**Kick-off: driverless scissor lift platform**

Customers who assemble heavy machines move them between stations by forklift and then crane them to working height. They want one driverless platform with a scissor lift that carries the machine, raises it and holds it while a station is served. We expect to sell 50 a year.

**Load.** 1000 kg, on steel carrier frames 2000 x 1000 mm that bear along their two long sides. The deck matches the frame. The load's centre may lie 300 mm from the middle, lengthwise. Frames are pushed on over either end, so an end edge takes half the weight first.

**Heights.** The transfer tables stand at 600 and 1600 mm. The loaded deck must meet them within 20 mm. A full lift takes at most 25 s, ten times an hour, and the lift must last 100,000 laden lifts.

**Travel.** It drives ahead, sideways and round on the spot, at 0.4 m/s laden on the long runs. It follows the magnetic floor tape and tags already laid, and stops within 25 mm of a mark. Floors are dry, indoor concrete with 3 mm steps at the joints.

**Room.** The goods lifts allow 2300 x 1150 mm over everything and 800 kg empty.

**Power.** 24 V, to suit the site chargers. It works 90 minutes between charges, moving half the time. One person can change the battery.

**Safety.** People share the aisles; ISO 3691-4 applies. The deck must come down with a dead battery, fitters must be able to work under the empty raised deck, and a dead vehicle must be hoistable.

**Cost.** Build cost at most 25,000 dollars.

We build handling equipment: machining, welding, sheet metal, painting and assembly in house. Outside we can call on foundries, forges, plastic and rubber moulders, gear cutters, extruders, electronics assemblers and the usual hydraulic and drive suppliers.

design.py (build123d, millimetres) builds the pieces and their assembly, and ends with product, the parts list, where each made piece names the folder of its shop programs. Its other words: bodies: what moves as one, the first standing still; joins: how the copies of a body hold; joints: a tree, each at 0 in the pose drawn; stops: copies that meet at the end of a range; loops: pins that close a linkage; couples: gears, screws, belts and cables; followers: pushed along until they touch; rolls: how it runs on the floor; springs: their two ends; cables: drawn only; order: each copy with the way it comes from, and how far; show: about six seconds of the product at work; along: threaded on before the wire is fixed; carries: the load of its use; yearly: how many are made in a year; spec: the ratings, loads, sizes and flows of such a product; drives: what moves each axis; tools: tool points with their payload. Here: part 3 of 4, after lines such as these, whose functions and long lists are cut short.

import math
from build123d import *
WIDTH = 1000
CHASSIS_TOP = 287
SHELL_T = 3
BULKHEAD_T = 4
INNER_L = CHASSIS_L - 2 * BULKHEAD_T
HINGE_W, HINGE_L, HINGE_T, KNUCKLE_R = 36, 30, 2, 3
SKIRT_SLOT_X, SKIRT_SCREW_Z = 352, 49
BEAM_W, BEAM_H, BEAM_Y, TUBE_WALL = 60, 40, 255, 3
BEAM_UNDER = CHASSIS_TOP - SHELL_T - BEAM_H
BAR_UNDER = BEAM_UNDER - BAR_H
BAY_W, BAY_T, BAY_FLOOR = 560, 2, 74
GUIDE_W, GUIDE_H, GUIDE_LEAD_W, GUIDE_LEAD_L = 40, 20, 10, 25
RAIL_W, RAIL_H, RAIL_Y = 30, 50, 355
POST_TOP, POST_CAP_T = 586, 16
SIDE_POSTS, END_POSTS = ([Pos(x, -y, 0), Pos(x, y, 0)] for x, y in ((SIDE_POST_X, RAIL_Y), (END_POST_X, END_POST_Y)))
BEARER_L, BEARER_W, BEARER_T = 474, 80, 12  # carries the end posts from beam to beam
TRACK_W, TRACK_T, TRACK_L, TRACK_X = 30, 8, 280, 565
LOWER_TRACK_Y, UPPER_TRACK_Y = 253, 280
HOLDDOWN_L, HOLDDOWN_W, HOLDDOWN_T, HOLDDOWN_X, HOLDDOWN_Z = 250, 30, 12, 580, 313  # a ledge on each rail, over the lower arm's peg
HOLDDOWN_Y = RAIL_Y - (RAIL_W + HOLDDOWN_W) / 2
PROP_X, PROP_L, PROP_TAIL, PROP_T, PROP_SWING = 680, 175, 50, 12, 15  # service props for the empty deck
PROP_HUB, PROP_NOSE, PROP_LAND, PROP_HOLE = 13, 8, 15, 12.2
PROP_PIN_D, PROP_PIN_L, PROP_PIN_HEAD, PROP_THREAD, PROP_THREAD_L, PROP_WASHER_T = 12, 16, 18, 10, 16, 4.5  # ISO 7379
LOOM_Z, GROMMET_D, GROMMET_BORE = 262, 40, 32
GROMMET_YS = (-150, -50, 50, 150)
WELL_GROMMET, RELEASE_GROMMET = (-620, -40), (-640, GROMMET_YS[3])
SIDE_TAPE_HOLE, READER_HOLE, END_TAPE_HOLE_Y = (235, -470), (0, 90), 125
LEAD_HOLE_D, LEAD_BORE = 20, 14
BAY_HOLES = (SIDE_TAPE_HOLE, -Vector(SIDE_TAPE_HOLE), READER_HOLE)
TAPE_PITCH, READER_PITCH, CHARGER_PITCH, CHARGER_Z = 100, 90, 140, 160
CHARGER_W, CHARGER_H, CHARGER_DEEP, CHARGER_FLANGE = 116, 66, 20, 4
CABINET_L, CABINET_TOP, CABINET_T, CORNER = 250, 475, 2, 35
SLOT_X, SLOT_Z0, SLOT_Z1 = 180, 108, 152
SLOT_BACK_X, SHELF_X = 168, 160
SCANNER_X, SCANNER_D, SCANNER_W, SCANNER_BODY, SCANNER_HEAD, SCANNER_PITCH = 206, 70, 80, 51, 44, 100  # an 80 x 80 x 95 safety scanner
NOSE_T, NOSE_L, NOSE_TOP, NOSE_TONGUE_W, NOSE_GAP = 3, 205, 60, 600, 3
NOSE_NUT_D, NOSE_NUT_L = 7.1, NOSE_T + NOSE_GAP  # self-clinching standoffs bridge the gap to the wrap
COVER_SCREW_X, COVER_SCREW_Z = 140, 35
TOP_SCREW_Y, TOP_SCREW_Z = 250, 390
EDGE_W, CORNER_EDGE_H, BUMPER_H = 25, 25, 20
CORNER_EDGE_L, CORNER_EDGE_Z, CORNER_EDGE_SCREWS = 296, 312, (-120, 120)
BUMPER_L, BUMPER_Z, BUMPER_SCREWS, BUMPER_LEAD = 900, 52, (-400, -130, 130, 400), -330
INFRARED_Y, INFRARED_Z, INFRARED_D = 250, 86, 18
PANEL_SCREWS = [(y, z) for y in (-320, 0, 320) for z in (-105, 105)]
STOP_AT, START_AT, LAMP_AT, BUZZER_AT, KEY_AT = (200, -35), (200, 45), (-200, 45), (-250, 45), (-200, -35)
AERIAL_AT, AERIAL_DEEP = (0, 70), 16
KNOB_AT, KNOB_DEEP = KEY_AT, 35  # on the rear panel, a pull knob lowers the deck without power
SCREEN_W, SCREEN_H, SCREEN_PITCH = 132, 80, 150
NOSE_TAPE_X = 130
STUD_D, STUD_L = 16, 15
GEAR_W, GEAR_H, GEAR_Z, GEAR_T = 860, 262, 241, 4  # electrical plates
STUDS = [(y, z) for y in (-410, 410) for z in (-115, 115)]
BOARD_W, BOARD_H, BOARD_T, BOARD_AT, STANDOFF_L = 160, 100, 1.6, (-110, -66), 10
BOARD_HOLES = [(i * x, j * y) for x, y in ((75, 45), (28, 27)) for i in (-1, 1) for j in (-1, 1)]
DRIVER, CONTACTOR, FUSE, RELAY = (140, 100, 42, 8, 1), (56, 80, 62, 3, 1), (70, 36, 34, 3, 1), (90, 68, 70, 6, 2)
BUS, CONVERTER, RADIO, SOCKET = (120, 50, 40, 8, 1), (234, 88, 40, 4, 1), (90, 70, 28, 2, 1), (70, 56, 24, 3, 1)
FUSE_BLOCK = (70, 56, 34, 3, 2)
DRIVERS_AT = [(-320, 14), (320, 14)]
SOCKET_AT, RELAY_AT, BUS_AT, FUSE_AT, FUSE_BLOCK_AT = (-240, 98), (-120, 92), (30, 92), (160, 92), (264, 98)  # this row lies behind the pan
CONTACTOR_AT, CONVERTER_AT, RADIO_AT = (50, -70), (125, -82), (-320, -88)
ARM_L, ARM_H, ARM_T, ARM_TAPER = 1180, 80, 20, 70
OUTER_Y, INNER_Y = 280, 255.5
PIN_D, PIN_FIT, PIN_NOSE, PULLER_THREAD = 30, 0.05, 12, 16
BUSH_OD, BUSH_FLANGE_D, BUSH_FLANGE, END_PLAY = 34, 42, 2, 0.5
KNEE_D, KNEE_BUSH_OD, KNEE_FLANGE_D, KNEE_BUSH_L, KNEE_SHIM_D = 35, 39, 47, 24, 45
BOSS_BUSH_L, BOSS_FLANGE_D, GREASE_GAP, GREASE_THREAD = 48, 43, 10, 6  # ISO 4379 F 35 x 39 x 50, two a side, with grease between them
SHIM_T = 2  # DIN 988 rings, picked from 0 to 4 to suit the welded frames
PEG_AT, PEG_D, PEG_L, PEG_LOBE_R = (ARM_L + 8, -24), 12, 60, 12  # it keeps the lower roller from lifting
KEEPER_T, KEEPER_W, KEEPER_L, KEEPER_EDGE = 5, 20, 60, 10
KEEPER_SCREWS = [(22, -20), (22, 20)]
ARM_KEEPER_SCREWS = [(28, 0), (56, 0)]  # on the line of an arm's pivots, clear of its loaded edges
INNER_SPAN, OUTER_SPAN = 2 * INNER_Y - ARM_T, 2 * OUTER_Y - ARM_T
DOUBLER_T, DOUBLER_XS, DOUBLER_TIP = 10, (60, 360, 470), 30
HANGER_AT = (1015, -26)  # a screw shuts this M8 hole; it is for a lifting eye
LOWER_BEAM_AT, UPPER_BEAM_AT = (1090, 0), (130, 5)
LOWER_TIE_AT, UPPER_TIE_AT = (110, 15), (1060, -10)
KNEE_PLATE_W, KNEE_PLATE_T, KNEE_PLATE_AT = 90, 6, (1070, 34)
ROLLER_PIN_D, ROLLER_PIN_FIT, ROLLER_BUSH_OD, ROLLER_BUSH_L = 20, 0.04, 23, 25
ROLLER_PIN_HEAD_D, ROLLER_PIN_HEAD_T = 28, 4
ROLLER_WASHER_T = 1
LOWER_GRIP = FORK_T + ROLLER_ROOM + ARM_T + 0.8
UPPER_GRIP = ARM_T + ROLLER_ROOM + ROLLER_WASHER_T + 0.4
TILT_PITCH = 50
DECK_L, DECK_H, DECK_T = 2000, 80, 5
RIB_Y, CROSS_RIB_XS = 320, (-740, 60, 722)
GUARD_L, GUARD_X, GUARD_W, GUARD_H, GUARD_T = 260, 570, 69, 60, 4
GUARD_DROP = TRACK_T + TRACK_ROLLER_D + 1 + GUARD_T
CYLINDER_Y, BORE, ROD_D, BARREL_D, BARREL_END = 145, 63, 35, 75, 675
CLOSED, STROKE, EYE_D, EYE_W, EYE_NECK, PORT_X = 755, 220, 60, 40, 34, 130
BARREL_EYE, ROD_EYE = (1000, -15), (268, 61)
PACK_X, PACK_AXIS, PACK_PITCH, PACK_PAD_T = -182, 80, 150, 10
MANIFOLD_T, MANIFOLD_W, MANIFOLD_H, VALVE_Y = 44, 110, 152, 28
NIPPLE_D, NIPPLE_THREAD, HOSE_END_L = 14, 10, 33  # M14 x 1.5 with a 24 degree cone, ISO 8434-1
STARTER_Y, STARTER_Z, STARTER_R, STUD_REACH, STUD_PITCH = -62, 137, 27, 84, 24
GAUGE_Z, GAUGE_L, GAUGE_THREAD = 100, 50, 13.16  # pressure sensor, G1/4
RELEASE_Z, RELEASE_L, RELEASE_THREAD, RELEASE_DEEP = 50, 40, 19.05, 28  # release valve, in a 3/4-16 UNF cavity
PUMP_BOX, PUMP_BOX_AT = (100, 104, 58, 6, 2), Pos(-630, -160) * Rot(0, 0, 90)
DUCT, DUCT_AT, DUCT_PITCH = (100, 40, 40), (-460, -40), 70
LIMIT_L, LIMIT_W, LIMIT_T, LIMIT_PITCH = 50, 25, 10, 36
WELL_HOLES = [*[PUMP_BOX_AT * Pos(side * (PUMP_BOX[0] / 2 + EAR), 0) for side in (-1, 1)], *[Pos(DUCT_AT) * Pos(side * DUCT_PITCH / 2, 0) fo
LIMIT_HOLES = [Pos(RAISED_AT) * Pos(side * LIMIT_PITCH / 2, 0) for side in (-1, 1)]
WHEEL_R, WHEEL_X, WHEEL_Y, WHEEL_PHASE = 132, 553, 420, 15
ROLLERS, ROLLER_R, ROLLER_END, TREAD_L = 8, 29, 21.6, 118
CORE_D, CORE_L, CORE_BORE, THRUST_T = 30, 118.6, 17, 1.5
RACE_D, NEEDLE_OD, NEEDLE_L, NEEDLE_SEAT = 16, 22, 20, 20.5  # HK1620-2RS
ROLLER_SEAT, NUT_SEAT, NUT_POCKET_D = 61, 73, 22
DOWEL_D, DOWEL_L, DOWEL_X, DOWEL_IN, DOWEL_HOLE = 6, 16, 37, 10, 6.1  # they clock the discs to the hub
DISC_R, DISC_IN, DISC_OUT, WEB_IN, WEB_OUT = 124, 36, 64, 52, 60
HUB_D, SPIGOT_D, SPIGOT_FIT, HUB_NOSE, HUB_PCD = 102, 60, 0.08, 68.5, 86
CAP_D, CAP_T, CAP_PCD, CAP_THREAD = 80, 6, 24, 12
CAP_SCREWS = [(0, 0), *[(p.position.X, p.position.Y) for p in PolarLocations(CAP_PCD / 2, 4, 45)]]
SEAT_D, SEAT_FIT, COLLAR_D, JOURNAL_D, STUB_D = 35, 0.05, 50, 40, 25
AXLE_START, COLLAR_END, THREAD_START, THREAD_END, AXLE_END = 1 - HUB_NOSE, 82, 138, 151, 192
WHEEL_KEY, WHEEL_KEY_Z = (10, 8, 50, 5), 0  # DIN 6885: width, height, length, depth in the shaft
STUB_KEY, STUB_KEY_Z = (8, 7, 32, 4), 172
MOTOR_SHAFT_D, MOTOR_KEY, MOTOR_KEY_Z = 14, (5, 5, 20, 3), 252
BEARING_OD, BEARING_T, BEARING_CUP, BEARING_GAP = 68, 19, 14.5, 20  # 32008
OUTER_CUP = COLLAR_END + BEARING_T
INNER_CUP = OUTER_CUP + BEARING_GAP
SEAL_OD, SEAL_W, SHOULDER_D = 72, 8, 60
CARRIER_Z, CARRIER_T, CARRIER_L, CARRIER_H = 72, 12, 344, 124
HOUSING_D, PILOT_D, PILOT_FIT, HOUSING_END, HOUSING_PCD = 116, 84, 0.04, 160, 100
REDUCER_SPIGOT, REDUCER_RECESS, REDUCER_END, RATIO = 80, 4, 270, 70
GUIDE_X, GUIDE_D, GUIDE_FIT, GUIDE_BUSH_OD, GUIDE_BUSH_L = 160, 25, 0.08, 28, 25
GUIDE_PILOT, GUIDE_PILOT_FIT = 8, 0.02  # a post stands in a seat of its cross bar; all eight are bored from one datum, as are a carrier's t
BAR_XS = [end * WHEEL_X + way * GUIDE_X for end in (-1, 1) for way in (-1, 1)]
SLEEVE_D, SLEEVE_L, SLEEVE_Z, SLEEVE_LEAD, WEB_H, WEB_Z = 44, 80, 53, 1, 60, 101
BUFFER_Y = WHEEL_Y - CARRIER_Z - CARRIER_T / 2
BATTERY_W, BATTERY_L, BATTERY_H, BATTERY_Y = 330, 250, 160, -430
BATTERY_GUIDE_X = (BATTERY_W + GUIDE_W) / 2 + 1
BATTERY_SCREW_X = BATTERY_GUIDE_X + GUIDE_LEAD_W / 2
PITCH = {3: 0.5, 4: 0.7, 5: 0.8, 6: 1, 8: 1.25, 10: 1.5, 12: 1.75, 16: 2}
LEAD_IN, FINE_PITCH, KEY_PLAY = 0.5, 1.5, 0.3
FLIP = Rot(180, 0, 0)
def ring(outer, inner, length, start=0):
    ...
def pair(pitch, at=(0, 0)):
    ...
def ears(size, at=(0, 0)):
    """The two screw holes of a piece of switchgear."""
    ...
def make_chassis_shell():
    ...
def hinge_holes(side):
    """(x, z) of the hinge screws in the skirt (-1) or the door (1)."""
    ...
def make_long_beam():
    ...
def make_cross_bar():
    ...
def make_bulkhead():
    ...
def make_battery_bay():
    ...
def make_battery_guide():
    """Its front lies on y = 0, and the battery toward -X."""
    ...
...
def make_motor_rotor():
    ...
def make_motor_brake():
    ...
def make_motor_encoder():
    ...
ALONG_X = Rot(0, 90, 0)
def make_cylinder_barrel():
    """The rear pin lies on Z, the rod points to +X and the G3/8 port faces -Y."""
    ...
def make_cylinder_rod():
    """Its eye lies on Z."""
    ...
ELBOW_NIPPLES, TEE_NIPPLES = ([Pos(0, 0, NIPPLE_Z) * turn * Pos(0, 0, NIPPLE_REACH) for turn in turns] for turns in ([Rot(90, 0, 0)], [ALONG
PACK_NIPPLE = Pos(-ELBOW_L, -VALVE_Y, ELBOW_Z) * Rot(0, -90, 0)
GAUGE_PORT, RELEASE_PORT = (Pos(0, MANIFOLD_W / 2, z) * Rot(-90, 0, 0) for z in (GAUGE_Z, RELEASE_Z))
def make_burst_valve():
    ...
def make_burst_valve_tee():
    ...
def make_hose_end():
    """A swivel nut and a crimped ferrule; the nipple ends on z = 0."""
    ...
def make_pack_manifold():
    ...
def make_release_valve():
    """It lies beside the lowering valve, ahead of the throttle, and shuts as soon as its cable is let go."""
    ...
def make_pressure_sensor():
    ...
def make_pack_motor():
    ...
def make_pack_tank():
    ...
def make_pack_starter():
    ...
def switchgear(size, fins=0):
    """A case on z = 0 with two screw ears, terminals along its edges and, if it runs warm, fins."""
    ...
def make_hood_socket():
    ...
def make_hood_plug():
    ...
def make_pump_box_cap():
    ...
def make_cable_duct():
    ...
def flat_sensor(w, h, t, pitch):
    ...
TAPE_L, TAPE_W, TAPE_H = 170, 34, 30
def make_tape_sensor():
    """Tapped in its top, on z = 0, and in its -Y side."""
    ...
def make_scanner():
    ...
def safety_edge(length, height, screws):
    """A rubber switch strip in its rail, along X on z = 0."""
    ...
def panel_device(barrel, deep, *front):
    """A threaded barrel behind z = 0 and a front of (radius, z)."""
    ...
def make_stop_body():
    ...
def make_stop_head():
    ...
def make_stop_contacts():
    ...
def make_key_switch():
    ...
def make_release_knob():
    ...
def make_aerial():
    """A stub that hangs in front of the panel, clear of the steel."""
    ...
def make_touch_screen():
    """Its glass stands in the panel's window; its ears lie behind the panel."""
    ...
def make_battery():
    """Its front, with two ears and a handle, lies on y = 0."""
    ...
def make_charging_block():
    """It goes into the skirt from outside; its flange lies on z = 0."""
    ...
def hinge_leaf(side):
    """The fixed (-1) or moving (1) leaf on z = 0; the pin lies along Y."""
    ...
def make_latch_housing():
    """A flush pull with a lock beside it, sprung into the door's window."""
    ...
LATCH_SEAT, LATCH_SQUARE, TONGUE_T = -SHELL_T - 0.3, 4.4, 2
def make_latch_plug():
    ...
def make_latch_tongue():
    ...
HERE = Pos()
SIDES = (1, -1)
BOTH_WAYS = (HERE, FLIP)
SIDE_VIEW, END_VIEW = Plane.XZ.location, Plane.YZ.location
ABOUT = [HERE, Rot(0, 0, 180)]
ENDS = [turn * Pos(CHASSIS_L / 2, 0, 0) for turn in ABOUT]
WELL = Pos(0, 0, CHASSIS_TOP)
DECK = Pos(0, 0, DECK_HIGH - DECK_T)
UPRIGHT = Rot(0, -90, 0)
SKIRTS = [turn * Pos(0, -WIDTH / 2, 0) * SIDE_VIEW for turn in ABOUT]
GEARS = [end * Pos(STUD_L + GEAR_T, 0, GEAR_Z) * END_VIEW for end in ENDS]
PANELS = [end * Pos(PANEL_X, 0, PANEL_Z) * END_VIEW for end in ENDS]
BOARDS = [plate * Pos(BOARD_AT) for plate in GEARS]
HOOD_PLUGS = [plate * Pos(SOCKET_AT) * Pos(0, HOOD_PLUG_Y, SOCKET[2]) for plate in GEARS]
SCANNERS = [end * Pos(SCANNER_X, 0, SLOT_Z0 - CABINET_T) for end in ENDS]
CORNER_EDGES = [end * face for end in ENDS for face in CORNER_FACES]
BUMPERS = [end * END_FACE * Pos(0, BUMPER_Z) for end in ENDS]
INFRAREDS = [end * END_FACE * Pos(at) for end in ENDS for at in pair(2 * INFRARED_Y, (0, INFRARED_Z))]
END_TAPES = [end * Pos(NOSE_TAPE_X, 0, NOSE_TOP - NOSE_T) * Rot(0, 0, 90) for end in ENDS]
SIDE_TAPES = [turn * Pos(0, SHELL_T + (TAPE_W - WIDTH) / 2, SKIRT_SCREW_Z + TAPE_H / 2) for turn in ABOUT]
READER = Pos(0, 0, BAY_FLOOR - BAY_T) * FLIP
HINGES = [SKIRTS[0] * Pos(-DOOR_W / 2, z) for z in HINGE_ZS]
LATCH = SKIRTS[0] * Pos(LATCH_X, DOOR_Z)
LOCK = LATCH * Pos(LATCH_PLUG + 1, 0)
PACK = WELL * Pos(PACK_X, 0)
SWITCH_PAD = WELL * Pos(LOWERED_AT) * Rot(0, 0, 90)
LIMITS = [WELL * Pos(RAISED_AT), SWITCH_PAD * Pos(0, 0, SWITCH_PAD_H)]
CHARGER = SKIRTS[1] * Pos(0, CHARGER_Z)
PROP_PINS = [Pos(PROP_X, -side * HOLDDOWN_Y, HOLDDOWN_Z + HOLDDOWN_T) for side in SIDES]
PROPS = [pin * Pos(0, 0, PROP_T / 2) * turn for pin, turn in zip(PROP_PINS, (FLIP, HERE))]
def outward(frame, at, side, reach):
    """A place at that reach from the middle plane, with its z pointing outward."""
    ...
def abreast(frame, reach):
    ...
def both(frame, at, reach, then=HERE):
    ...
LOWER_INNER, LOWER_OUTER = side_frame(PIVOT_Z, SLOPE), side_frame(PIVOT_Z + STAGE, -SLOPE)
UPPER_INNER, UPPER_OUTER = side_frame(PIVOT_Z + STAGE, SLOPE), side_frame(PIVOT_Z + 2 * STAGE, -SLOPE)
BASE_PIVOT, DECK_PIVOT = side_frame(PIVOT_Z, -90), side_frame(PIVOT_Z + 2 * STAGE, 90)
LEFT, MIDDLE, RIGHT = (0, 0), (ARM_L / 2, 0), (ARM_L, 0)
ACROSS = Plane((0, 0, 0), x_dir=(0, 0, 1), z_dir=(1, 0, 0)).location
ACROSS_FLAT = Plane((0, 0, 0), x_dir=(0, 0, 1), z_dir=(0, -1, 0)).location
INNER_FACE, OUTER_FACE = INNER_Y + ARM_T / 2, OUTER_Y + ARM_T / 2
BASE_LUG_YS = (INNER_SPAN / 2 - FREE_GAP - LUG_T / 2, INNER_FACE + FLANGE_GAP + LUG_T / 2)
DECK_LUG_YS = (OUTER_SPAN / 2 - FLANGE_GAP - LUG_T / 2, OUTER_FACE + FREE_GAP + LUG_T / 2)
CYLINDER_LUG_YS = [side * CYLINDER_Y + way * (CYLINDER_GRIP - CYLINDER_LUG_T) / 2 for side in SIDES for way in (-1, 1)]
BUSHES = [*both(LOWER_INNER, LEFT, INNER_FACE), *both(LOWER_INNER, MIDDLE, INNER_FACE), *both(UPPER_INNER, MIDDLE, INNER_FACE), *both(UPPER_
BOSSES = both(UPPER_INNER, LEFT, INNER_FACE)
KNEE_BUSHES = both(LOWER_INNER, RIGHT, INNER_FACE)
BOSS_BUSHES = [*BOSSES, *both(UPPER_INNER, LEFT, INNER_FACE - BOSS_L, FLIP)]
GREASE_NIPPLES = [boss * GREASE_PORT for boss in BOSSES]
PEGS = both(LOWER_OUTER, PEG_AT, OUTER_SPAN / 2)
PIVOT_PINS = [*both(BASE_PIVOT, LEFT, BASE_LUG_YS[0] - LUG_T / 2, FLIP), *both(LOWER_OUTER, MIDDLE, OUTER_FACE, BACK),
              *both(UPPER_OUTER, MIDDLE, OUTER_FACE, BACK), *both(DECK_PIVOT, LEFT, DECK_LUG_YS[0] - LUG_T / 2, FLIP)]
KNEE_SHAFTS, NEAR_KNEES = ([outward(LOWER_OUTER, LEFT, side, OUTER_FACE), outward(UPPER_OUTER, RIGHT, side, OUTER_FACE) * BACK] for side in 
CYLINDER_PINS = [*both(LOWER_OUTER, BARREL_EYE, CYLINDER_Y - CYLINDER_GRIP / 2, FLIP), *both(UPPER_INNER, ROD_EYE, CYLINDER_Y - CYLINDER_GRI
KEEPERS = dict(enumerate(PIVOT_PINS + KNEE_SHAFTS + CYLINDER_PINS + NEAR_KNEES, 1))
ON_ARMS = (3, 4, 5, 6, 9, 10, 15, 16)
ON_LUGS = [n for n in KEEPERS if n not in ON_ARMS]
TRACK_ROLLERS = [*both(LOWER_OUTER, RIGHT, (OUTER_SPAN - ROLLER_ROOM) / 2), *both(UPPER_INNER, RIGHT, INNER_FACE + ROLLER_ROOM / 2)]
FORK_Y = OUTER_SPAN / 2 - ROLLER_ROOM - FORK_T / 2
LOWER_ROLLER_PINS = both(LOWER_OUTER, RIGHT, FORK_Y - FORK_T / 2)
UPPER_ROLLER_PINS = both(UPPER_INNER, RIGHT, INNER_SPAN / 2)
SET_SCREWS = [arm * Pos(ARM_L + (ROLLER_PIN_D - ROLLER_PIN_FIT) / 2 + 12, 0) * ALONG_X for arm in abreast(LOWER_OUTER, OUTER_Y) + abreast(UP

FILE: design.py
TILT = LOWER_INNER * Pos(LOWER_TIE_AT) * ACROSS_FLAT * FLIP * Pos(0, 0, BEAM_H / 2)
PUSH = (UPPER_INNER * Pos(ROD_EYE)).position - (LOWER_OUTER * Pos(BARREL_EYE)).position
BARRELS = [Plane((LOWER_OUTER * Pos(*BARREL_EYE, side * CYLINDER_Y)).position, x_dir=PUSH, z_dir=(0, -1, 0)).location for side in SIDES]
RODS = [barrel * Pos(PUSH.length, 0, 0) for barrel in BARRELS]
VALVES = [barrel * Pos(PORT_X, -BARREL_D / 2 - 10, 0) * Rot(90, 0, 0) for barrel in BARRELS]
HOSE_ENDS = [PACK * PACK_NIPPLE, *[VALVES[1] * nipple for nipple in TEE_NIPPLES], *[VALVES[0] * nipple for nipple in ELBOW_NIPPLES]]

CORNERS = ("rear right", "front right", "rear left", "front left")
HANDS = (1, -1, -1, 1)  # seen from above, the top rollers form an X
MODULES = [Pos(end * WHEEL_X, -side * WHEEL_Y, WHEEL_R) * turn for side, turn in zip(SIDES, ABOUT) for end in (-1, 1)]
AXLES = [module * Rot(-90, 0, 0) for module in MODULES]
WHEELS = [axle * Rot(0, 0, WHEEL_PHASE) for axle in AXLES]
WHEEL_ROLLERS = [wheel * roller_place(hand, k) for wheel, hand in zip(WHEELS, HANDS) for k in range(ROLLERS)]
ROLLER_ENDS = [roller * way * Pos(0, 0, CORE_L / 2) for roller in WHEEL_ROLLERS for way in BOTH_WAYS]
CAPS = [wheel * FLIP * Pos(0, 0, HUB_NOSE) for wheel in WHEELS]
CARRIERS = [axle * Pos(0, 0, CARRIER_Z) * FLIP for axle in AXLES]
GUIDES = [module * Pos(way * GUIDE_X, 0, -WHEEL_R) for module in MODULES for way in (-1, 1)]
BEARINGS = (Pos(0, 0, OUTER_CUP) * FLIP, Pos(0, 0, INNER_CUP))


def on(places, spots, z=0):
    """Every spot, z above each of the places."""
    return [place * Pos(0, 0, z) * (spot if isinstance(spot, Location) else Pos(spot)) for place in places for spot in spots]


def at_height(places, z):
    return [place * Pos(0, 0, z) for place in places]


def put(shape, places):
    return [place * shape for place in places]


def keys(size, shaft_d, z, shafts):
    return put(parallel_key(size), [shaft * Pos(shaft_d / 2 - size[3], 0, z) * ALONG_X for shaft in shafts])


GEAR_SCREWS = [place for plate, gear in zip(GEARS, (FRONT_GEAR, REAR_GEAR)) for size, at in gear for place in on([plate], ears(size, at), 2)]
SCANNER_SCREWS = on([scanner * Rot(0, 0, 90) * FLIP for scanner in SCANNERS], pair(SCANNER_PITCH))
SIDE_SCREWS = [end * Pos(COVER_SCREW_X, -side * WIDTH / 2, COVER_SCREW_Z) * Rot(side * 90, 0, 0) for end in ENDS for side in SIDES]
NOSE_NUTS = at_height(SIDE_SCREWS, INSIDE_HALF - NOSE_NUT_L - WIDTH / 2)
HANGER_SCREWS = both(LOWER_OUTER, HANGER_AT, OUTER_FACE)
PANEL_NUTS = [*on(PANELS, [START_AT, LAMP_AT, BUZZER_AT]), PANELS[0] * Pos(KEY_AT), *on(PANELS[1:], [AERIAL_AT, KNOB_AT])]

if __name__ == "__main__":
    m4x6, m4x8, m5x10, m6x12 = button_screw(4, 6), button_screw(4, 8), button_screw(5, 10), button_screw(6, 12)
    assembly = Compound(children=[
        make_chassis_shell(),  # Chassis shell-1
        *put(make_long_beam(), [Pos(0, -side * BEAM_Y, BEAM_UNDER + BEAM_H / 2) for side in SIDES]),  # Long beam
        *put(make_cross_bar(), [Pos(x, 0, BAR_UNDER) * Rot(0, 0, 90) for x in BAR_XS]),  # Cross bar
        *put(make_bulkhead(), [end * Pos(-BULKHEAD_T, 0, 0) * END_VIEW for end in ENDS]),  # Bulkhead
        make_battery_bay(),  # Battery bay-1
        *put(make_battery_guide(), [Pos(way * BATTERY_GUIDE_X, BATTERY_Y, BAY_FLOOR + GUIDE_H / 2) * Rot(0, 90 - 90 * way, 0) for way in (-1, 1)]),  # Battery guide
        *put(make_nose_floor(), ENDS),  # Nose floor
        *put(make_plate_stud(), on(GEARS, STUDS, -GEAR_T - STUD_L)),  # Plate stud
        PACK * Pos(0, 0, -SHELL_T) * Rot(0, 0, 90) * FLIP * make_pack_pad(),  # Pack pad-1
        *put(make_well_rail(), [turn * Pos(0, -RAIL_Y, CHASSIS_TOP + RAIL_H / 2) * SIDE_VIEW for turn in ABOUT]),  # Well rail
        *put(make_holddown(), [Pos(HOLDDOWN_X, -side * HOLDDOWN_Y, HOLDDOWN_Z) for side in SIDES]),  # Holddown
        *put(make_service_prop(), PROPS),  # Service prop
        *put(ring(PROP_PIN_HEAD, PROP_HOLE, PROP_WASHER_T, PROP_T), PROP_PINS),  # Prop washer
        *put(make_prop_screw(), PROP_PINS),  # Prop screw
        SWITCH_PAD * make_switch_pad(),  # Switch pad-1
        *put(make_side_post(), [post * Pos(0, 0, POST_TOP - POST_CAP_T - SIDE_POST_L / 2) * ALONG_X for post in SIDE_POSTS]),  # Side post
        *put(make_end_post(), [post * Pos(0, 0, POST_TOP - POST_CAP_T - END_POST_L / 2) * UPRIGHT for post in END_POSTS]),  # End post
        WELL * Pos((INNER_L - BEARER_W) / 2, 0) * Rot(0, 0, 90) * make_post_bearer(),  # Post bearer-1
        *put(make_side_post_cap(), at_height(SIDE_POSTS, POST_TOP - POST_CAP_T)),  # Side post cap
        *put(make_end_post_cap(), at_height(END_POSTS, POST_TOP - POST_CAP_T)),  # End post cap
        *put(make_roller_track(), [*[WELL * Pos(TRACK_X, -side * LOWER_TRACK_Y) for side in SIDES], *[DECK * Pos(TRACK_X, -side * UPPER_TRACK_Y) * FLIP for side in SIDES]]),  # Roller track
        *put(make_pivot_lug(), [outward(pivot, LEFT, side, y) * FLIP for pivot, ys in ((BASE_PIVOT, BASE_LUG_YS), (DECK_PIVOT, DECK_LUG_YS)) for side in SIDES for y in ys]),  # Pivot lug
        SKIRTS[0] * make_battery_door(),  # Battery door-1
        *put(hinge_leaf(-1), HINGES),  # Hinge fixed leaf
        *put(hinge_leaf(1), HINGES),  # Hinge moving leaf
        *put(countersunk_screw(3, 5), on(SKIRTS[:1], hinge_holes(-1) + hinge_holes(1), HINGE_T)),  # Hinge screw
        LATCH * make_latch_housing(),  # Latch housing-1
        LOCK * make_latch_plug(),  # Latch plug-1
        LOCK * make_latch_tongue(),  # Latch tongue-1
        LOCK * Pos(0, 0, LATCH_SEAT - TONGUE_T) * FLIP * button_screw(3, 5),  # Latch screw-1
        Pos(0, BATTERY_Y, BAY_FLOOR) * make_battery(),  # Battery-1
        *put(cap_screw(8, 16), [Pos(way * BATTERY_SCREW_X, BATTERY_Y - 3, BAY_FLOOR + GUIDE_H / 2) * SIDE_VIEW for way in (-1, 1)]),  # Battery screw
        CHARGER * make_charging_block(),  # Charging contacts-1
        *put(clinch_nut(5), on(on([CHARGER], pair(CHARGER_PITCH)), [FLIP], -SHELL_T)),  # Skirt clinch nut
        *put(make_tape_sensor(), END_TAPES + SIDE_TAPES),  # Tape sensor
        *put(m5x10, [*on(END_TAPES, pair(TAPE_PITCH), NOSE_T), *on(SKIRTS, pair(TAPE_PITCH, (0, SKIRT_SCREW_Z))), *on([CHARGER], pair(CHARGER_PITCH), CHARGER_FLANGE)]),  # Sensor screw
        READER * flat_sensor(110, 80, 20, READER_PITCH),  # Tag reader-1
        *put(m4x8, on([READER], pair(READER_PITCH), 4)),  # Reader screw
        *put(clinch_nut(4), on([HERE], pair(READER_PITCH), BAY_FLOOR)),  # Bay clinch nut
        *put(grommet(BULKHEAD_T), on([end * END_VIEW for end in ENDS], [(y, LOOM_Z) for y in GROMMET_YS])),  # Bulkhead grommet
        *put(grommet(SHELL_T), on([WELL], [WELL_GROMMET, RELEASE_GROMMET])),  # Well grommet

        *put(grommet(NOSE_T, LEAD_HOLE_D, LEAD_BORE), on(ENDS, [(NOSE_TAPE_X, END_TAPE_HOLE_Y)], NOSE_TOP)),  # Nose grommet
        *put(grommet(BAY_T, LEAD_HOLE_D, LEAD_BORE), on([HERE], BAY_HOLES, BAY_FLOOR)),  # Bay grommet
        ENDS[0] * make_front_wrap(),  # Front wrap-1
        ENDS[1] * make_rear_wrap(),  # Rear wrap-1
        *put(make_cabinet_top(), at_height(ENDS, CABINET_TOP)),  # Cabinet top
        *put(make_slot_roof(), at_height(ENDS, SLOT_Z1)),  # Slot roof
        *put(make_slot_sill(), at_height(ENDS, SLOT_Z0 - CABINET_T)),  # Slot sill
        *put(make_slot_back(), [end * Pos(SLOT_BACK_X - CABINET_T, 0, (SLOT_Z0 + SLOT_Z1) / 2) * END_VIEW for end in ENDS]),  # Slot back
        *put(make_panel_recess(), at_height(PANELS, -CABINET_T)),  # Panel recess
        *put(m4x6, [end * Pos(CABINET_T, y, TOP_SCREW_Z) * END_VIEW for end in ENDS for y in (-TOP_SCREW_Y, TOP_SCREW_Y)]),  # Cabinet top screw
        *put(button_screw(5, 8), SIDE_SCREWS),  # Cabinet side screw
        *put(ring(NOSE_NUT_D, 5, NOSE_NUT_L), NOSE_NUTS),  # Nose clinch nut
        *put(make_scanner(), SCANNERS),  # Laser scanner
        *put(m4x8, at_height(SCANNER_SCREWS, 4)),  # Scanner screw
        *put(clinch_nut(4), on(SCANNER_SCREWS, [FLIP], -CABINET_T)),  # Sill clinch nut
        *put(safety_edge(CORNER_EDGE_L, CORNER_EDGE_H, CORNER_EDGE_SCREWS), CORNER_EDGES),  # Corner edge
        *put(button_screw(5, 8), on(CORNER_EDGES, CORNER_SCREWS)),  # Corner screw
        *put(clinch_nut(5), on(on(CORNER_EDGES, CORNER_SCREWS), [FLIP], -CABINET_T)),  # Corner clinch nut
        *put(safety_edge(BUMPER_L, BUMPER_H, BUMPER_SCREWS), BUMPERS),  # Bumper
        *put(m4x8, [*on(CORNER_EDGES, [Pos(x, 0) * FLIP for x in CORNER_EDGE_SCREWS], -CABINET_T), *on(BUMPERS, [Pos(x, 0) * FLIP for x in BUMPER_SCREWS], -CABINET_T)]),  # Edge screw
        *put(panel_device(INFRARED_D, 30, (12, 0), (12, 4), (9, 6)), INFRAREDS),  # Infrared sensor
        *put(hexagon(24, 4, INFRARED_D), at_height(INFRAREDS, -CABINET_T - 4)),  # Infrared sensor nut
        PANELS[0] * make_front_panel(),  # Front panel-1
        PANELS[1] * make_rear_panel(),  # Rear panel-1
        *put(m4x6, on(PANELS, PANEL_SCREWS)),  # Panel screw
        *put(clinch_nut(4), on(on(PANELS, PANEL_SCREWS), [FLIP], -2 * CABINET_T)),  # Recess clinch nut
        PANELS[0] * make_touch_screen(),  # Touch screen-1
        *put(m4x8, on(PANELS[:1], pair(SCREEN_PITCH))),  # Screen screw
        *put(make_stop_body(), on(PANELS, [STOP_AT])),  # Stop button body
        *put(make_stop_head(), on(PANELS, [STOP_AT])),  # Stop button head
        *put(ring(29, 22, 6, -CABINET_T - 6), on(PANELS, [STOP_AT])),  # Stop button nut
        *put(make_stop_contacts(), on(PANELS, [STOP_AT])),  # Stop button contacts
        *put(panel_device(22, 45, (14.7, 0), (14.7, 9), (11.2, 11)), on(PANELS, [START_AT])),  # Start button
        *put(panel_device(22, 42, (14.5, 0), (14.5, 4), (12, 10), (7, 12)), on(PANELS, [LAMP_AT])),  # Status lamp
        *put(panel_device(22, 42, (14.5, 0), (14.5, 10), (13, 12)), on(PANELS, [BUZZER_AT])),  # Buzzer
        PANELS[0] * Pos(KEY_AT) * make_key_switch(),  # Key switch-1
        PANELS[1] * Pos(AERIAL_AT) * make_aerial(),  # Aerial-1
        PANELS[1] * Pos(KNOB_AT) * make_release_knob(),  # Release knob-1
        *put(hexagon(26, 4, 22), at_height(PANEL_NUTS, -CABINET_T - 4)),  # Panel nut
        GEARS[0] * make_front_gear_plate(),  # Front gear plate-1
        GEARS[1] * make_rear_gear_plate(),  # Rear gear plate-1
        *put(m6x12, on(GEARS, STUDS)),  # Gear plate screw
        *put(switchgear(DRIVER, fins=12), on(GEARS, DRIVERS_AT)),  # Servo driver
        *put(switchgear(BUS), on(GEARS, [BUS_AT])),  # Distribution block
        *put(switchgear(FUSE), on(GEARS, [FUSE_AT])),  # Fuse holder
        *put(switchgear(FUSE_BLOCK), on(GEARS, [FUSE_BLOCK_AT])),  # Control fuse block
        GEARS[0] * Pos(CONTACTOR_AT) * switchgear(CONTACTOR),  # Main contactor-1
        *put(switchgear(RELAY), on(GEARS, [RELAY_AT])),  # Safety relay
        GEARS[1] * Pos(CONVERTER_AT) * switchgear(CONVERTER, fins=10),  # Control supply-1
        GEARS[1] * Pos(RADIO_AT) * switchgear(RADIO),  # Radio bridge-1
        *put(make_hood_socket(), on(GEARS, [SOCKET_AT])),  # Hood socket
        *put(make_hood_plug(), HOOD_PLUGS),  # Hood plug
        *put(m4x6, GEAR_SCREWS),  # Gear screw
        *put(make_standoff(), on(BOARDS, BOARD_HOLES)),  # Standoff
        *put(make_controller_board(), at_height(BOARDS, STANDOFF_L)),  # Controller board
        *put(button_screw(3, 6), on(BOARDS, BOARD_HOLES, STANDOFF_L + BOARD_T)),  # Board screw
        PACK * make_pack_manifold(),  # Pack manifold-1
        PACK * Pos(-MANIFOLD_T / 2, 0, PACK_AXIS) * UPRIGHT * make_pack_motor(),  # Pack motor-1
        PACK * Pos(MANIFOLD_T / 2, 0, PACK_AXIS) * ALONG_X * make_pack_tank(),  # Pack tank-1
        PACK * Pos(-MANIFOLD_T / 2, STARTER_Y, STARTER_Z) * UPRIGHT * make_pack_starter(),  # Pack starter-1
        PACK * GAUGE_PORT * make_pressure_sensor(),  # Pressure sensor-1
        PACK * RELEASE_PORT * make_release_valve(),  # Release valve-1
        *put(cap_screw(10, 25), on([PACK * Rot(0, 0, 90)], pair(PACK_PITCH), 12)),  # Pack screw
        WELL * PUMP_BOX_AT * switchgear(PUMP_BOX),  # Pump controller-1
        WELL * PUMP_BOX_AT * Pos(0, PUMP_BOX[1] / 2) * make_pump_box_cap(),  # Pump controller cap-1
        WELL * Pos(DUCT_AT) * make_cable_duct(),  # Cable duct-1
        *put(flat_sensor(LIMIT_L, LIMIT_W, LIMIT_T, LIMIT_PITCH), LIMITS),  # Limit switch
        *put(m4x8, on([WELL], WELL_HOLES, 2)),  # Well screw
        *put(button_screw(4, 10), on(LIMITS, pair(LIMIT_PITCH), 4)),  # Limit switch screw
        *put(clinch_nut(4), on(on([WELL], WELL_HOLES + LIMIT_HOLES), [FLIP], -SHELL_T)),  # Well clinch nut
        *put(make_lower_inner_arm(), abreast(LOWER_INNER, INNER_Y)),  # Lower inner arm
        *put(make_lower_outer_arm(), abreast(LOWER_OUTER, OUTER_Y)),  # Lower outer arm
        *put(make_upper_inner_arm(), abreast(UPPER_INNER, INNER_Y)),  # Upper inner arm
        *put(make_upper_outer_arm(), abreast(UPPER_OUTER, OUTER_Y)),  # Upper outer arm
        *put(make_arm_doubler(), abreast(UPPER_INNER, (INNER_SPAN - DOUBLER_T) / 2)),  # Arm doubler
        *put(make_knee_boss(), BOSSES),  # Knee boss
        *put(dowel(PEG_D, PEG_L), PEGS),  # Holddown peg
        *put(button_screw(8, 16), HANGER_SCREWS),  # Hanger screw
        LOWER_OUTER * Pos(LOWER_BEAM_AT) * ACROSS * make_lower_lift_beam(),  # Lower lift beam-1
        UPPER_INNER * Pos(UPPER_BEAM_AT) * ACROSS * make_upper_lift_beam(),  # Upper lift beam-1
        *put(make_cross_tie(), [LOWER_INNER * Pos(LOWER_TIE_AT) * ACROSS_FLAT, UPPER_INNER * Pos(UPPER_TIE_AT) * ACROSS_FLAT]),  # Cross tie
        LOWER_INNER * Pos(RIGHT) * make_knee_tube(),  # Knee tube-1
        UPPER_OUTER * Pos(KNEE_PLATE_AT) * ACROSS * make_knee_plate(),  # Knee plate-1
        *put(make_barrel_lug(), [LOWER_OUTER * Pos(*BARREL_EYE, y) for y in CYLINDER_LUG_YS]),  # Barrel lug
        *put(make_rod_lug(), [UPPER_INNER * Pos(*ROD_EYE, y) for y in CYLINDER_LUG_YS]),  # Rod lug
        *put(make_roller_fork(), both(LOWER_OUTER, RIGHT, FORK_Y, FLIP)),  # Roller fork
        *put(flanged_bush(PIN_D, BUSH_OD, BUSH_FLANGE_D, ARM_T), BUSHES),  # Pivot bush
        *put(flanged_bush(KNEE_D, KNEE_BUSH_OD, KNEE_FLANGE_D, KNEE_BUSH_L), KNEE_BUSHES),  # Knee bush
        *put(flanged_bush(KNEE_D, KNEE_BUSH_OD, BOSS_FLANGE_D, BOSS_BUSH_L), BOSS_BUSHES),  # Boss bush
        *put(make_grease_nipple(), GREASE_NIPPLES),  # Grease nipple
        *put(ring(BUSH_FLANGE_D, PIN_D + 0.1, SHIM_T, BUSH_FLANGE), BUSHES),  # Pivot shim
        *put(ring(KNEE_SHIM_D, KNEE_D + 0.1, SHIM_T, BUSH_FLANGE), KNEE_BUSHES + BOSSES),  # Knee shim
        *put(make_pivot_pin(), PIVOT_PINS),  # Pivot pin
        *put(make_knee_shaft(), KNEE_SHAFTS),  # Knee shaft
        *put(make_cylinder_pin(), CYLINDER_PINS),  # Cylinder pin
        *put(make_keeper(), [KEEPERS[n] for n in ON_LUGS]),  # Keeper
        *put(make_arm_keeper(), [KEEPERS[n] for n in ON_ARMS]),  # Arm keeper
        *put(m6x12, [screw for n, place in KEEPERS.items() for screw in on([place], ARM_KEEPER_SCREWS if n in ON_ARMS else KEEPER_SCREWS, KEEPER_T)]),  # Keeper screw
        *put(make_track_roller(), TRACK_ROLLERS),  # Track roller
        *put(wrapped_bush(ROLLER_PIN_D, ROLLER_BUSH_OD, ROLLER_BUSH_L), at_height(TRACK_ROLLERS, -ROLLER_BUSH_L / 2)),  # Track roller bush
        *put(make_lower_roller_pin(), LOWER_ROLLER_PINS),  # Lower roller pin
        *put(make_upper_roller_pin(), UPPER_ROLLER_PINS),  # Upper roller pin
        *put(make_circlip(), at_height(LOWER_ROLLER_PINS, LOWER_GRIP)),  # Circlip
        *put(ring(ROLLER_PIN_HEAD_D, ROLLER_PIN_D + 0.1, ROLLER_WASHER_T), at_height(UPPER_ROLLER_PINS, UPPER_GRIP - ROLLER_WASHER_T)),  # Roller washer
        *put(make_roller_clip(), at_height(UPPER_ROLLER_PINS, UPPER_GRIP)),  # Roller clip
        *put(set_screw(6, 12), SET_SCREWS),  # Pin set screw
        TILT * flat_sensor(66, 40, 18, TILT_PITCH),  # Inclinometer-1
        *put(m4x8, on([TILT], pair(TILT_PITCH), 4)),  # Inclinometer screw
        *put(make_cylinder_barrel(), BARRELS),  # Cylinder barrel
        *put(make_cylinder_rod(), RODS),  # Cylinder rod
        VALVES[0] * make_burst_valve(),  # Burst valve-1
        VALVES[1] * make_burst_valve_tee(),  # Burst valve tee-1
        *put(make_hose_end(), HOSE_ENDS),  # Hose end
        DECK * make_deck_plate(),  # Deck plate-1
        *put(make_deck_end(), [DECK * turn * Pos(DECK_L / 2, 0) * END_VIEW for turn in ABOUT]),  # Deck end
        *put(make_long_rib(), [DECK * Pos(0, -side * RIB_Y, -RAIL_H / 2) for side in SIDES]),  # Long rib
        *put(make_cross_rib(), [DECK * Pos(x, 0, -RAIL_H / 2) * Rot(0, 0, 90) for x in CROSS_RIB_XS]),  # Cross rib
        *put(make_deck_pad(), [DECK * post * FLIP for post in SIDE_POSTS + END_POSTS]),  # Deck pad
        *put(make_roller_guard(), [DECK * Pos(GUARD_X, side * (RIB_Y + RAIL_W / 2 + GUARD_T), -GUARD_DROP) * turn for side, turn in zip(SIDES, ABOUT)]),  # Roller guard
        *put(make_guide_post(), at_height(GUIDES, BAR_UNDER + GUIDE_PILOT)),  # Guide post
        *put(make_buffer(), [guide * Pos(0, WHEEL_Y - BUFFER_Y, BAR_UNDER) for guide in GUIDES]),  # Buffer
        *put(make_suspension_spring(), at_height(GUIDES, SLEEVE_Z + SLEEVE_L)),  # Suspension spring
        *put(ring(37, 13, 3, -3), at_height(GUIDES, SLEEVE_Z)),  # Stop washer
        *put(make_stop_bolt(), [guide * FLIP for guide in at_height(GUIDES, SLEEVE_Z - 3)]),  # Stop bolt
        *put(make_carrier_plate(), CARRIERS),  # Carrier plate
        *put(make_carrier_web(), [guide * Pos(-CARRIER_T / 2, (CARRIER_Z + SLEEVE_D / 2) / 2, WEB_Z) * END_VIEW for guide in GUIDES]),  # Carrier web
        *put(make_guide_sleeve(), at_height(GUIDES, SLEEVE_Z)),  # Guide sleeve
        *put(wrapped_bush(GUIDE_D, GUIDE_BUSH_OD, GUIDE_BUSH_L), on(GUIDES, [Pos(0, 0, 0.5), Pos(0, 0, SLEEVE_L - GUIDE_BUSH_L - 0.5)], SLEEVE_Z)),  # Guide bush
        *put(make_bearing_housing(), AXLES),  # Bearing housing
        *put(countersunk_screw(8, 30), on(CARRIERS, HOUSING_SCREWS)),  # Housing screw
        *put(make_bearing_cup(), on(AXLES, BEARINGS)),  # Bearing cup
        *put(make_bearing_cone(), on(AXLES, BEARINGS)),  # Bearing cone
        *put(make_shaft_seal(), at_height(AXLES, COLLAR_END - 0.5 - SEAL_W)),  # Shaft seal
        *put(make_wheel_axle(), WHEELS),  # Wheel axle
        *put(make_bearing_nut(), at_height(WHEELS, INNER_CUP + BEARING_T)),  # Bearing nut
        *keys(WHEEL_KEY, SEAT_D, WHEEL_KEY_Z, WHEELS),  # Wheel key
        *keys(STUB_KEY, STUB_D, STUB_KEY_Z, WHEELS),  # Reducer key
        *keys(MOTOR_KEY, MOTOR_SHAFT_D, MOTOR_KEY_Z, AXLES),  # Motor key
        *put(make_reducer_case(), AXLES),  # Reducer case
        *put(make_reducer_output(), WHEELS),  # Reducer output
        *put(make_reducer_input(), AXLES),  # Reducer input
        *put(cap_screw(6, 25), on(AXLES, REDUCER_SCREWS, HOUSING_END + 10)),  # Reducer screw
        *put(make_motor_stator(), AXLES),  # Motor stator
        *put(make_motor_rotor(), AXLES),  # Motor rotor
        *put(make_motor_brake(), AXLES),  # Motor brake
        *put(make_motor_encoder(), AXLES),  # Motor encoder
        *put(cap_screw(5, 16), on(AXLES, MOTOR_SCREWS, REDUCER_END + 7)),  # Motor screw
        *put(make_wheel_hub(), WHEELS),  # Wheel hub
        *put(dowel(DOWEL_D, DOWEL_L), at_height(on(WHEELS, DOWEL_SEATS), -DOWEL_IN)),  # Disc dowel
        *put(make_right_wheel_disc(), on([wheel for wheel, hand in zip(WHEELS, HANDS) if hand > 0], BOTH_WAYS)),  # Right wheel disc
        *put(make_left_wheel_disc(), on([wheel for wheel, hand in zip(WHEELS, HANDS) if hand < 0], BOTH_WAYS)),  # Left wheel disc
        *put(cap_screw(8, 25), on(on(WHEELS, BOTH_WAYS), HUB_SCREWS, WEB_OUT)),  # Disc screw
        *put(make_wheel_cap(), CAPS),  # Wheel cap
        *put(button_screw(6, 16), on(CAPS, CAP_SCREWS, CAP_T)),  # Cap screw
        *put(make_roller_tread(), WHEEL_ROLLERS),  # Roller tread
        *put(make_roller_core(), WHEEL_ROLLERS),  # Roller core
        *put(make_needle_cup(), at_height(ROLLER_ENDS, NEEDLE_L / 2 - NEEDLE_SEAT)),  # Needle cup
        *put(make_needle_cage(), at_height(ROLLER_ENDS, NEEDLE_L / 2 - NEEDLE_SEAT)),  # Needle cage
        *put(ring(CORE_D, RACE_D + 0.2, THRUST_T), at_height(ROLLER_ENDS, ROLLER_SEAT - CORE_L / 2 - THRUST_T)),  # Thrust washer
        *put(make_roller_sleeve(), WHEEL_ROLLERS),  # Roller sleeve
        *put(make_roller_axle(), WHEEL_ROLLERS),  # Roller axle
        *put(make_axle_nut(), at_height(on(WHEEL_ROLLERS, BOTH_WAYS), NUT_SEAT)),  # Axle nut
    ])


# The product: pieces, bodies, joints and order of assembly


def copies(piece, count, first=1):
    return [f"{piece}-{first + k}" for k in range(count)]


def share(k, **counts):
    """The k-th share of each piece's copies, so many to a share; an underscore in a name is a space."""
    return [name for piece, count in counts.items() for name in copies(piece.replace("_", " "), count, k * count + 1)]


def point(place, *offset):
    return [round(v, 3) for v in (place * Pos(*offset)).position]


def way(place, *direction):
    return [round(v, 6) for v in (place * Pos(*direction)).position - place.position]


def made(material, finish, *names):
    return {name: {"folder": name.lower().replace(" ", "_"), "material": material, "finish": finish} for name in names}


def bought(name, material, finish, grams, *threads):
    return {"bought": name, "material": material, "finish": finish, "grams": grams, **({"threads": list(threads)} if threads else {})}


def thread(male, d, pitch, start, end):
    return {"male": male, "d": d, "pitch": pitch, "from": list(start), "to": list(end)}


def nipple_threads(nipples):
    return [thread(True, NIPPLE_D, FINE_PITCH, point(nipple), point(nipple, 0, 0, -NIPPLE_THREAD - 2)) for nipple in nipples]


def taps(size, spots, z0, z1):
    return [thread(False, size, PITCH[size], (x, y, z0), (x, y, z1)) for x, y in spots]


S235, S355, DC01, ALLOY, ALUMINIUM = "mild steel S235", "structural steel S355", "steel DC01", "alloy steel 42CrMo4", "aluminium 6061-T6"
CASE_STEEL, S690 = "case-hardening steel 16MnCr5", "structural steel S690QL"
GREY, BLACK, WHITE = "#34373c paint", "#1d1e21 paint", "#eef0ee paint"
REDUCER = "planetary reducer, size 90, two stages, 70:1, keyed hollow output, 110 N m rated, 200 N m peak"
MOTOR = "brushless servo motor 24 V 400 W, 1.27 N m, 3000 rpm, with spring-applied brake 24 V 7 W and 2500-line encoder"
CYLINDER = "single-acting hydraulic cylinder 63/35 x 220 with stop tube and breather, 755 closed, bushed eyes for 30 mm pins, 180 bar rated, 250 peak"
POWER_PACK = "hydraulic power pack 24 V 1.5 kW, 2.1 ml gear pump, 3 l tank, relief, check and lowering valves, throttle and a cavity for a release valve"  # relief set to 170 bar
PUMP_CONTROL = "pump motor controller 24 V 150 A with contactor and valve outputs, two switch inputs, one analogue input, CAN in and out"
TAPER, NEEDLE = "taper roller bearing 32008, 40 x 68 x 19", "drawn cup needle bearing HK1620-2RS, 16 x 22 x 20, sealed both sides"
HOOD_CONNECTOR = "keyed 24-pole connector 50 V 5 A, latching plug and screw-down socket"
STOP = "emergency stop button 22 mm, 40 mm head, twist release, 2 NC"
HINGE, FLUSH_LATCH = "butt hinge 30 x 36 x 2, steel, 2 screws a leaf", "snap-in flush pull with quarter-turn cam lock"
PANEL_THREAD, PORT_THREAD = thread(True, 22, 1.5, (0, 0, -13), (0, 0, -0.5)), thread(True, 16.7, 1.337, (0, 0, 0), (0, 0, -12))

PIECES = {
    **made(S235, GREY, "Chassis shell", "Long beam", "Cross bar", "Bulkhead", "Battery bay", "Battery guide", "Nose floor", "Plate stud", "Pack pad",
           "Well rail", "Switch pad", "Side post", "End post", "Side post cap", "End post cap", "Battery door",
           "Deck end", "Cross rib", "Deck pad"),
    **made(S355, GREY, "Roller track", "Holddown", "Service prop", "Pivot lug", "Post bearer", "Deck plate", "Long rib", "Roller guard"),
    **made(DC01, WHITE, "Front wrap", "Rear wrap", "Cabinet top", "Slot roof", "Slot sill", "Slot back", "Panel recess", "Front panel", "Rear panel"),
    **made("galvanised steel DX51D", "zinc steel", "Front gear plate", "Rear gear plate"),
    **made(S690, BLACK, "Lower outer arm"),
    **made(S355, BLACK, "Lower inner arm", "Upper inner arm", "Upper outer arm", "Lower lift beam", "Upper lift beam", "Cross tie",
           "Arm doubler", "Knee boss", "Knee tube", "Knee plate", "Barrel lug", "Rod lug", "Roller fork", "Keeper", "Arm keeper", "Carrier plate", "Carrier web", "Guide sleeve"),
    **made(ALLOY, "blackened steel", "Pivot pin", "Knee shaft", "Cylinder pin", "Lower roller pin", "Upper roller pin", "Guide post", "Wheel axle", "Roller axle"),  # quenched and tempered bar
    **made(CASE_STEEL, "ground steel", "Roller sleeve"),
    **made(ALUMINIUM, "#a9aca8 paint", "Right wheel disc", "Left wheel disc"),
    **made(ALUMINIUM, "aluminium", "Wheel hub", "Wheel cap", "Roller core", "Bearing housing"),
    **made("rubber", "black rubber", "Roller tread"),  # polyurethane rubber (AU) of 92 Shore A, pressed and cured on the primed core
    **made(S355, "blackened steel", "Track roller"),
    **made("spring steel", "blackened steel", "Suspension spring"),
    **made("FR4", "green", "Controller board"),

    **{name: {"bought": size} for size, names in {
        "ISO7380 M3x5": ["Latch screw"], "ISO7380 M3x6": ["Board screw"],
        "ISO7380 M4x8": ["Reader screw", "Scanner screw", "Edge screw", "Screen screw", "Well screw", "Inclinometer screw"],
        "ISO7380 M4x6": ["Cabinet top screw", "Panel screw", "Gear screw"], "ISO7380 M4x10": ["Limit switch screw"],
        "ISO7380 M5x8": ["Cabinet side screw"],
        "CLINCH M4": ["Well clinch nut", "Bay clinch nut", "Sill clinch nut", "Recess clinch nut"], "CLINCH M5": ["Skirt clinch nut", "Corner clinch nut"], "STANDOFF M5x6": ["Nose clinch nut"],
        "ISO7380 M6x12": ["Gear plate screw"], "ISO10642 M8x30": ["Housing screw"],
        "ISO4762 M5x16": ["Motor screw"], "ISO4762 M6x25": ["Reducer screw"], "ISO4762 M8x16": ["Battery screw"], "ISO4762 M10x25": ["Pack screw"],
        "ISO4026 M6x12": ["Pin set screw"], "ISO4017 M12x25": ["Stop bolt"], "ISO7040 M8": ["Axle nut"]}.items() for name in names},
    **{name: {"bought": size, "finish": "zinc steel"} for name, size in {
        "Hinge screw": "ISO10642 M3x5", "Corner screw": "ISO7380 M5x8", "Sensor screw": "ISO7380 M5x10", "Cap screw": "ISO7380 M6x16", "Hanger screw": "ISO7380 M8x16"}.items()},
    "Keeper screw": {"bought": "ISO7380 M6x12", "finish": "blackened steel"},
    "Disc screw": {"bought": "ISO4762 M8x25", "finish": "blackened steel"},
    "Stop washer": bought("large washer ISO7093 M12, 37 x 3, zinc steel", "steel", "zinc steel", 22),
    "Standoff": bought("male-female hexagon standoff M3 x 10 + 6, 5.5 across flats, brass", "brass", "brass", 2,
                       thread(True, 3, 0.5, (0, 0, -0.75), (0, 0, -6)), *taps(3, [(0, 0)], STANDOFF_L, STANDOFF_L - 6)),
    "Circlip": bought("shaft circlip DIN 471 20 x 1.2, groove 19 x 1.3", "spring steel", "blackened spring steel", 1.3),
    "Roller clip": bought("E-clip DIN 6799 15, groove 15 x 1.55", "spring steel", "blackened spring steel", 3.5),
    "Roller washer": bought("shim ring 20 x 28 x 1, steel, DIN 988", "steel", "bright steel", 2.3),
    "Wheel key": bought("parallel key DIN6885 A 10 x 8 x 50, steel C45", "steel C45", "bright steel", 30),
    "Reducer key": bought("parallel key DIN6885 A 8 x 7 x 32, steel C45", "steel C45", "bright steel", 13),
    "Motor key": bought("parallel key DIN6885 A 5 x 5 x 20, steel C45", "steel C45", "bright steel", 3.7),
    "Pivot bush": bought("flanged composite bush 30 x 34 x 22, flange 42", "mild steel strip with sintered bronze and PTFE lining", "tin-plated steel", 40),
    "Knee bush": bought("flanged composite bush 35 x 39 x 26, flange 47", "mild steel strip with sintered bronze and PTFE lining", "tin-plated steel", 54),
    "Boss bush": bought("flanged bronze bush ISO 4379 F 35 x 39 x 50, flange 43, with grease groove", "aluminium bronze CuAl10Fe5Ni5", "bronze", 92),
    "Grease nipple": bought("grease nipple M6, DIN 71412 A, straight", "zinc steel", "zinc steel", 3.1, thread(True, GREASE_THREAD, 1, (0, 0, -5.5), (0, 0, 0))),
    "Pivot shim": bought("shim ring 30 x 42 x 2, steel, DIN 988", "steel", "bright steel", 10.6),
    "Knee shim": bought("shim ring 35 x 45 x 2, steel, DIN 988", "steel", "bright steel", 9.8),
    "Holddown peg": bought("hardened dowel pin 12 m6 x 60, steel, ISO 8734", "hardened steel, 60 HRC", "ground steel", 53),
    "Disc dowel": bought("hardened dowel pin 6 m6 x 16, steel, ISO 8734", "hardened steel, 60 HRC", "ground steel", 3.5),
    "Prop screw": bought("shoulder screw 12 x 16, M10, ISO 7379, 12.9", "alloy steel 12.9", "blackened steel", 37, thread(True, PROP_THREAD, PITCH[PROP_THREAD], (0, 0, -3), (0, 0, -PROP_THREAD_L))),
    "Prop washer": bought("rubber friction washer 12 x 18 x 4.5, nbr", "rubber", "black rubber", 0.8),
    "Track roller bush": bought("wrapped composite bush 20 x 23 x 25", "mild steel strip with sintered bronze and PTFE lining", "tin-plated steel", 19),
    "Guide bush": bought("wrapped composite bush 25 x 28 x 25", "mild steel strip with sintered bronze and PTFE lining", "tin-plated steel", 24),
    "Thrust washer": bought("composite thrust washer 16 x 30 x 1.5", "bronze with PTFE lining", "bronze", 5.8),
    "Needle cup": bought(NEEDLE, "case-hardened sheet steel with nbr lip seals", "bright steel", 11),
    "Needle cage": bought(NEEDLE, "bearing steel 100Cr6 needles in a steel cage", "bright steel", 7),
    "Bearing cup": bought(TAPER, "bearing steel 100Cr6", "ground steel", 89),
    "Bearing cone": bought(TAPER, "bearing steel 100Cr6 ring and rollers, pressed steel cage", "ground steel", 181),
    "Bearing nut": bought("self-locking bearing nut M40 x 1.5", "steel", "blackened steel", 85, thread(False, JOURNAL_D, 1.5, (0, 0, 0), (0, 0, 9))),
    "Shaft seal": bought("rotary shaft seal 50 x 72 x 8, type AS, nbr", "rubber", "black rubber", 37),
    "Buffer": bought("rubber buffer 30 x 15 with one M8 stud", "rubber on a steel plate", "black rubber", 28, thread(True, 8, 1.25, (0, 0, 0), (0, 0, 20))),
    "Bulkhead grommet": bought("rubber grommet for a 40 mm hole, 40 x 32, 4 mm panel", "rubber", "black rubber", 7),
    "Well grommet": bought("rubber grommet for a 40 mm hole, 40 x 32, 3 mm panel", "rubber", "black rubber", 6),
    "Nose grommet": bought("rubber grommet for a 20 mm hole, 20 x 14, 3 mm panel", "rubber", "black rubber", 2),
    "Bay grommet": bought("rubber grommet for a 20 mm hole, 20 x 14, 2 mm panel", "rubber", "black rubber", 2),
    "Reducer case": bought(REDUCER, "steel", "blackened steel", 2700, *taps(5, [point(s)[:2] for s in MOTOR_SCREWS], REDUCER_END, REDUCER_END - 12)),
    "Reducer output": bought(REDUCER, "steel", "steel", 1050),
    "Reducer input": bought(REDUCER, "steel", "steel", 140),
    "Motor stator": bought(MOTOR, "aluminium, steel and copper", "black paint", 1000),
    "Motor rotor": bought(MOTOR, "steel with magnets", "steel", 400),
    "Motor brake": bought(MOTOR, "steel and copper", "dark grey paint", 400),
    "Motor encoder": bought(MOTOR, "PA6-GF30", "black plastic", 90),
    "Cylinder barrel": bought(CYLINDER, "steel", BLACK, 10500, thread(False, 16.7, 1.337, (PORT_X, -BARREL_D / 2 - 10, 0), (PORT_X, 4 - BARREL_D / 2, 0))),
    "Cylinder rod": bought(CYLINDER, "steel, hard chromed", "chrome", 4500),
    "Burst valve": bought("hose-burst valve G3/8 in an adjustable elbow with one M14 x 1.5 nipple, 250 bar", "steel", "blackened steel", 220, PORT_THREAD, *nipple_threads(ELBOW_NIPPLES)),
    "Burst valve tee": bought("hose-burst valve G3/8 in an adjustable tee with two M14 x 1.5 nipples, 250 bar", "steel", "blackened steel", 230, PORT_THREAD, *nipple_threads(TEE_NIPPLES)),
    "Hose end": bought("crimped hose end DN6 with M14 x 1.5 swivel nut, 250 bar", "steel, yellow zinc-plated", "brass", 50, thread(False, NIPPLE_D, FINE_PITCH, (0, 0, -NIPPLE_THREAD), (0, 0, 0))),
    "Release valve": bought("cartridge valve 3/4-16 UNF, 250 bar, normally shut, pulled open by a Bowden cable against its spring", "steel", "zinc steel", 110,
                            thread(True, RELEASE_THREAD, 1.588, (0, 0, 0), (0, 0, -12))),
    "Release knob": bought("pull knob for a 22 mm hole, with a 5 mm Bowden cable that unhooks behind it", "PA6", "red plastic", 45, PANEL_THREAD),
    "Pack manifold": bought(POWER_PACK, "aluminium", "aluminium", 3200, thread(False, GAUGE_THREAD, 1.337, point(GAUGE_PORT), point(GAUGE_PORT, 0, 0, -14)),
                            thread(False, RELEASE_THREAD, 1.588, point(RELEASE_PORT), point(RELEASE_PORT, 0, 0, -15)), *nipple_threads([PACK_NIPPLE])),
    "Pack motor": bought(POWER_PACK, "steel and copper", BLACK, 6800),
    "Pack tank": bought(POWER_PACK, "steel, filled with grade 46 oil", BLACK, 4200),
    "Pack starter": bought(POWER_PACK, "steel and copper", "#b9a95a paint", 450),
    "Pressure sensor": bought("pressure sensor 0 to 250 bar, G1/4, 24 V, 4 to 20 mA", "stainless steel", "bright steel", 70, thread(True, GAUGE_THREAD, 1.337, (0, 0, 0), (0, 0, -12))),
    "Pump controller": bought(PUMP_CONTROL, "aluminium", "black paint", 750),
    "Pump controller cap": bought(PUMP_CONTROL, "ABS", "yellow plastic", 50),
    "Cable duct": bought("slotted cable duct 40 x 40 x 100", "PVC", "white plastic", 30),
    "Limit switch": bought("flat inductive proximity switch 24 V, 5 mm range", "PBT-GF30", "black plastic", 35),
    "Inclinometer": bought("inclinometer 24 V, CANopen", "aluminium", "black paint", 90),
    "Battery": bought("lithium iron phosphate battery 24 V 40 Ah, 200 A, with fuse, protection circuit, thermistor, one-way charge port and plug", "steel case", "dark blue paint", 14000),
    "Charging contacts": bought("charging contact block 24 V 30 A with keyed plug", "PA6 with brass plates", "#cfc8b0 plastic", 420),
    "Tape sensor": bought("magnetic tape guide sensor 24 V, 16 points, CANopen", "aluminium", "black paint", 250, *taps(5, pair(TAPE_PITCH), 0, -9),
                          *[thread(False, 5, 0.8, (x, -TAPE_W / 2, -TAPE_H / 2), (x, 9 - TAPE_W / 2, -TAPE_H / 2)) for x, _ in pair(TAPE_PITCH)]),
    "Tag reader": bought("RFID floor tag reader 24 V, RS-485", "ABS", "black plastic", 180),
    "Laser scanner": bought("safety laser scanner 24 V 6 W, IEC 61496 type 3, 80 x 80 x 95, 5 m range, switched field sets, two safety outputs and a warning output", "PC", "black plastic", 500),
    "Corner edge": bought("safety edge 25 x 25 x 296 in aluminium rail, 8k2", "rubber EPDM on aluminium", "black rubber", 140, *taps(4, [(x, 0) for x in CORNER_EDGE_SCREWS], 0, 8)),
    "Bumper": bought("safety edge 25 x 20 x 900 in aluminium rail, 8k2", "rubber EPDM on aluminium", "black rubber", 420, *taps(4, [(x, 0) for x in BUMPER_SCREWS], 0, 8)),
    "Infrared sensor": bought("infrared obstacle sensor M18, 24 V", "PBT-GF30", "black plastic", 25, thread(True, INFRARED_D, 1, (0, 0, -13), (0, 0, -0.5))),
    "Infrared sensor nut": bought("lock nut M18 x 1", "PA6", "black plastic", 2, thread(False, INFRARED_D, 1, (0, 0, 0), (0, 0, 4))),
    "Touch screen": bought("touch screen 4.3 inch, 24 V 3 W, RS-485", "ABS", "black plastic", 260, *taps(4, pair(SCREEN_PITCH), -CABINET_T, -CABINET_T - 9)),
    "Stop button body": bought(STOP, "PA6", "yellow plastic", 14, PANEL_THREAD),
    "Stop button head": bought(STOP, "PA6", "red plastic", 14),
    "Stop button nut": bought(STOP, "PA6", "grey plastic", 4, thread(False, 22, 1.5, (0, 0, -CABINET_T - 6), (0, 0, -CABINET_T))),
    "Stop button contacts": bought(STOP, "PA6", "grey plastic", 28),
    "Start button": bought("sealed push button 22 mm, 24 V, 1 NO, lit", "PA6", "green plastic", 30, PANEL_THREAD),
    "Status lamp": bought("three-colour signal lamp 22 mm, LED, 24 V 0.5 W", "PC", "#e8a020 plastic", 20, PANEL_THREAD),
    "Buzzer": bought("panel buzzer 22 mm, 24 V 0.5 W", "PA6", "black plastic", 20, PANEL_THREAD),
    "Key switch": bought("sealed key switch 22 mm, 24 V 10 A, 2 positions", "zinc", "black plastic", 55, PANEL_THREAD),
    "Panel nut": bought("lock nut M22 x 1.5", "PA6", "black plastic", 3, thread(False, 22, 1.5, (0, 0, 0), (0, 0, 4))),
    "Servo driver": bought("servo driver 24 V, 25 A rated, 60 A peak, CANopen in and out, with logic supply, brake output, encoder echo, quick stop and safe torque off", "aluminium", "black paint", 550),
    "Distribution block": bought("two-pole distribution block 24 V 175 A, with fused ways", "PA6 V0", "grey plastic", 300),
    "Fuse holder": bought("bolt-down fuse holder with fuse, 32 V 150 A, and a fused 10 A tap", "PA6 V0", "black plastic", 110),
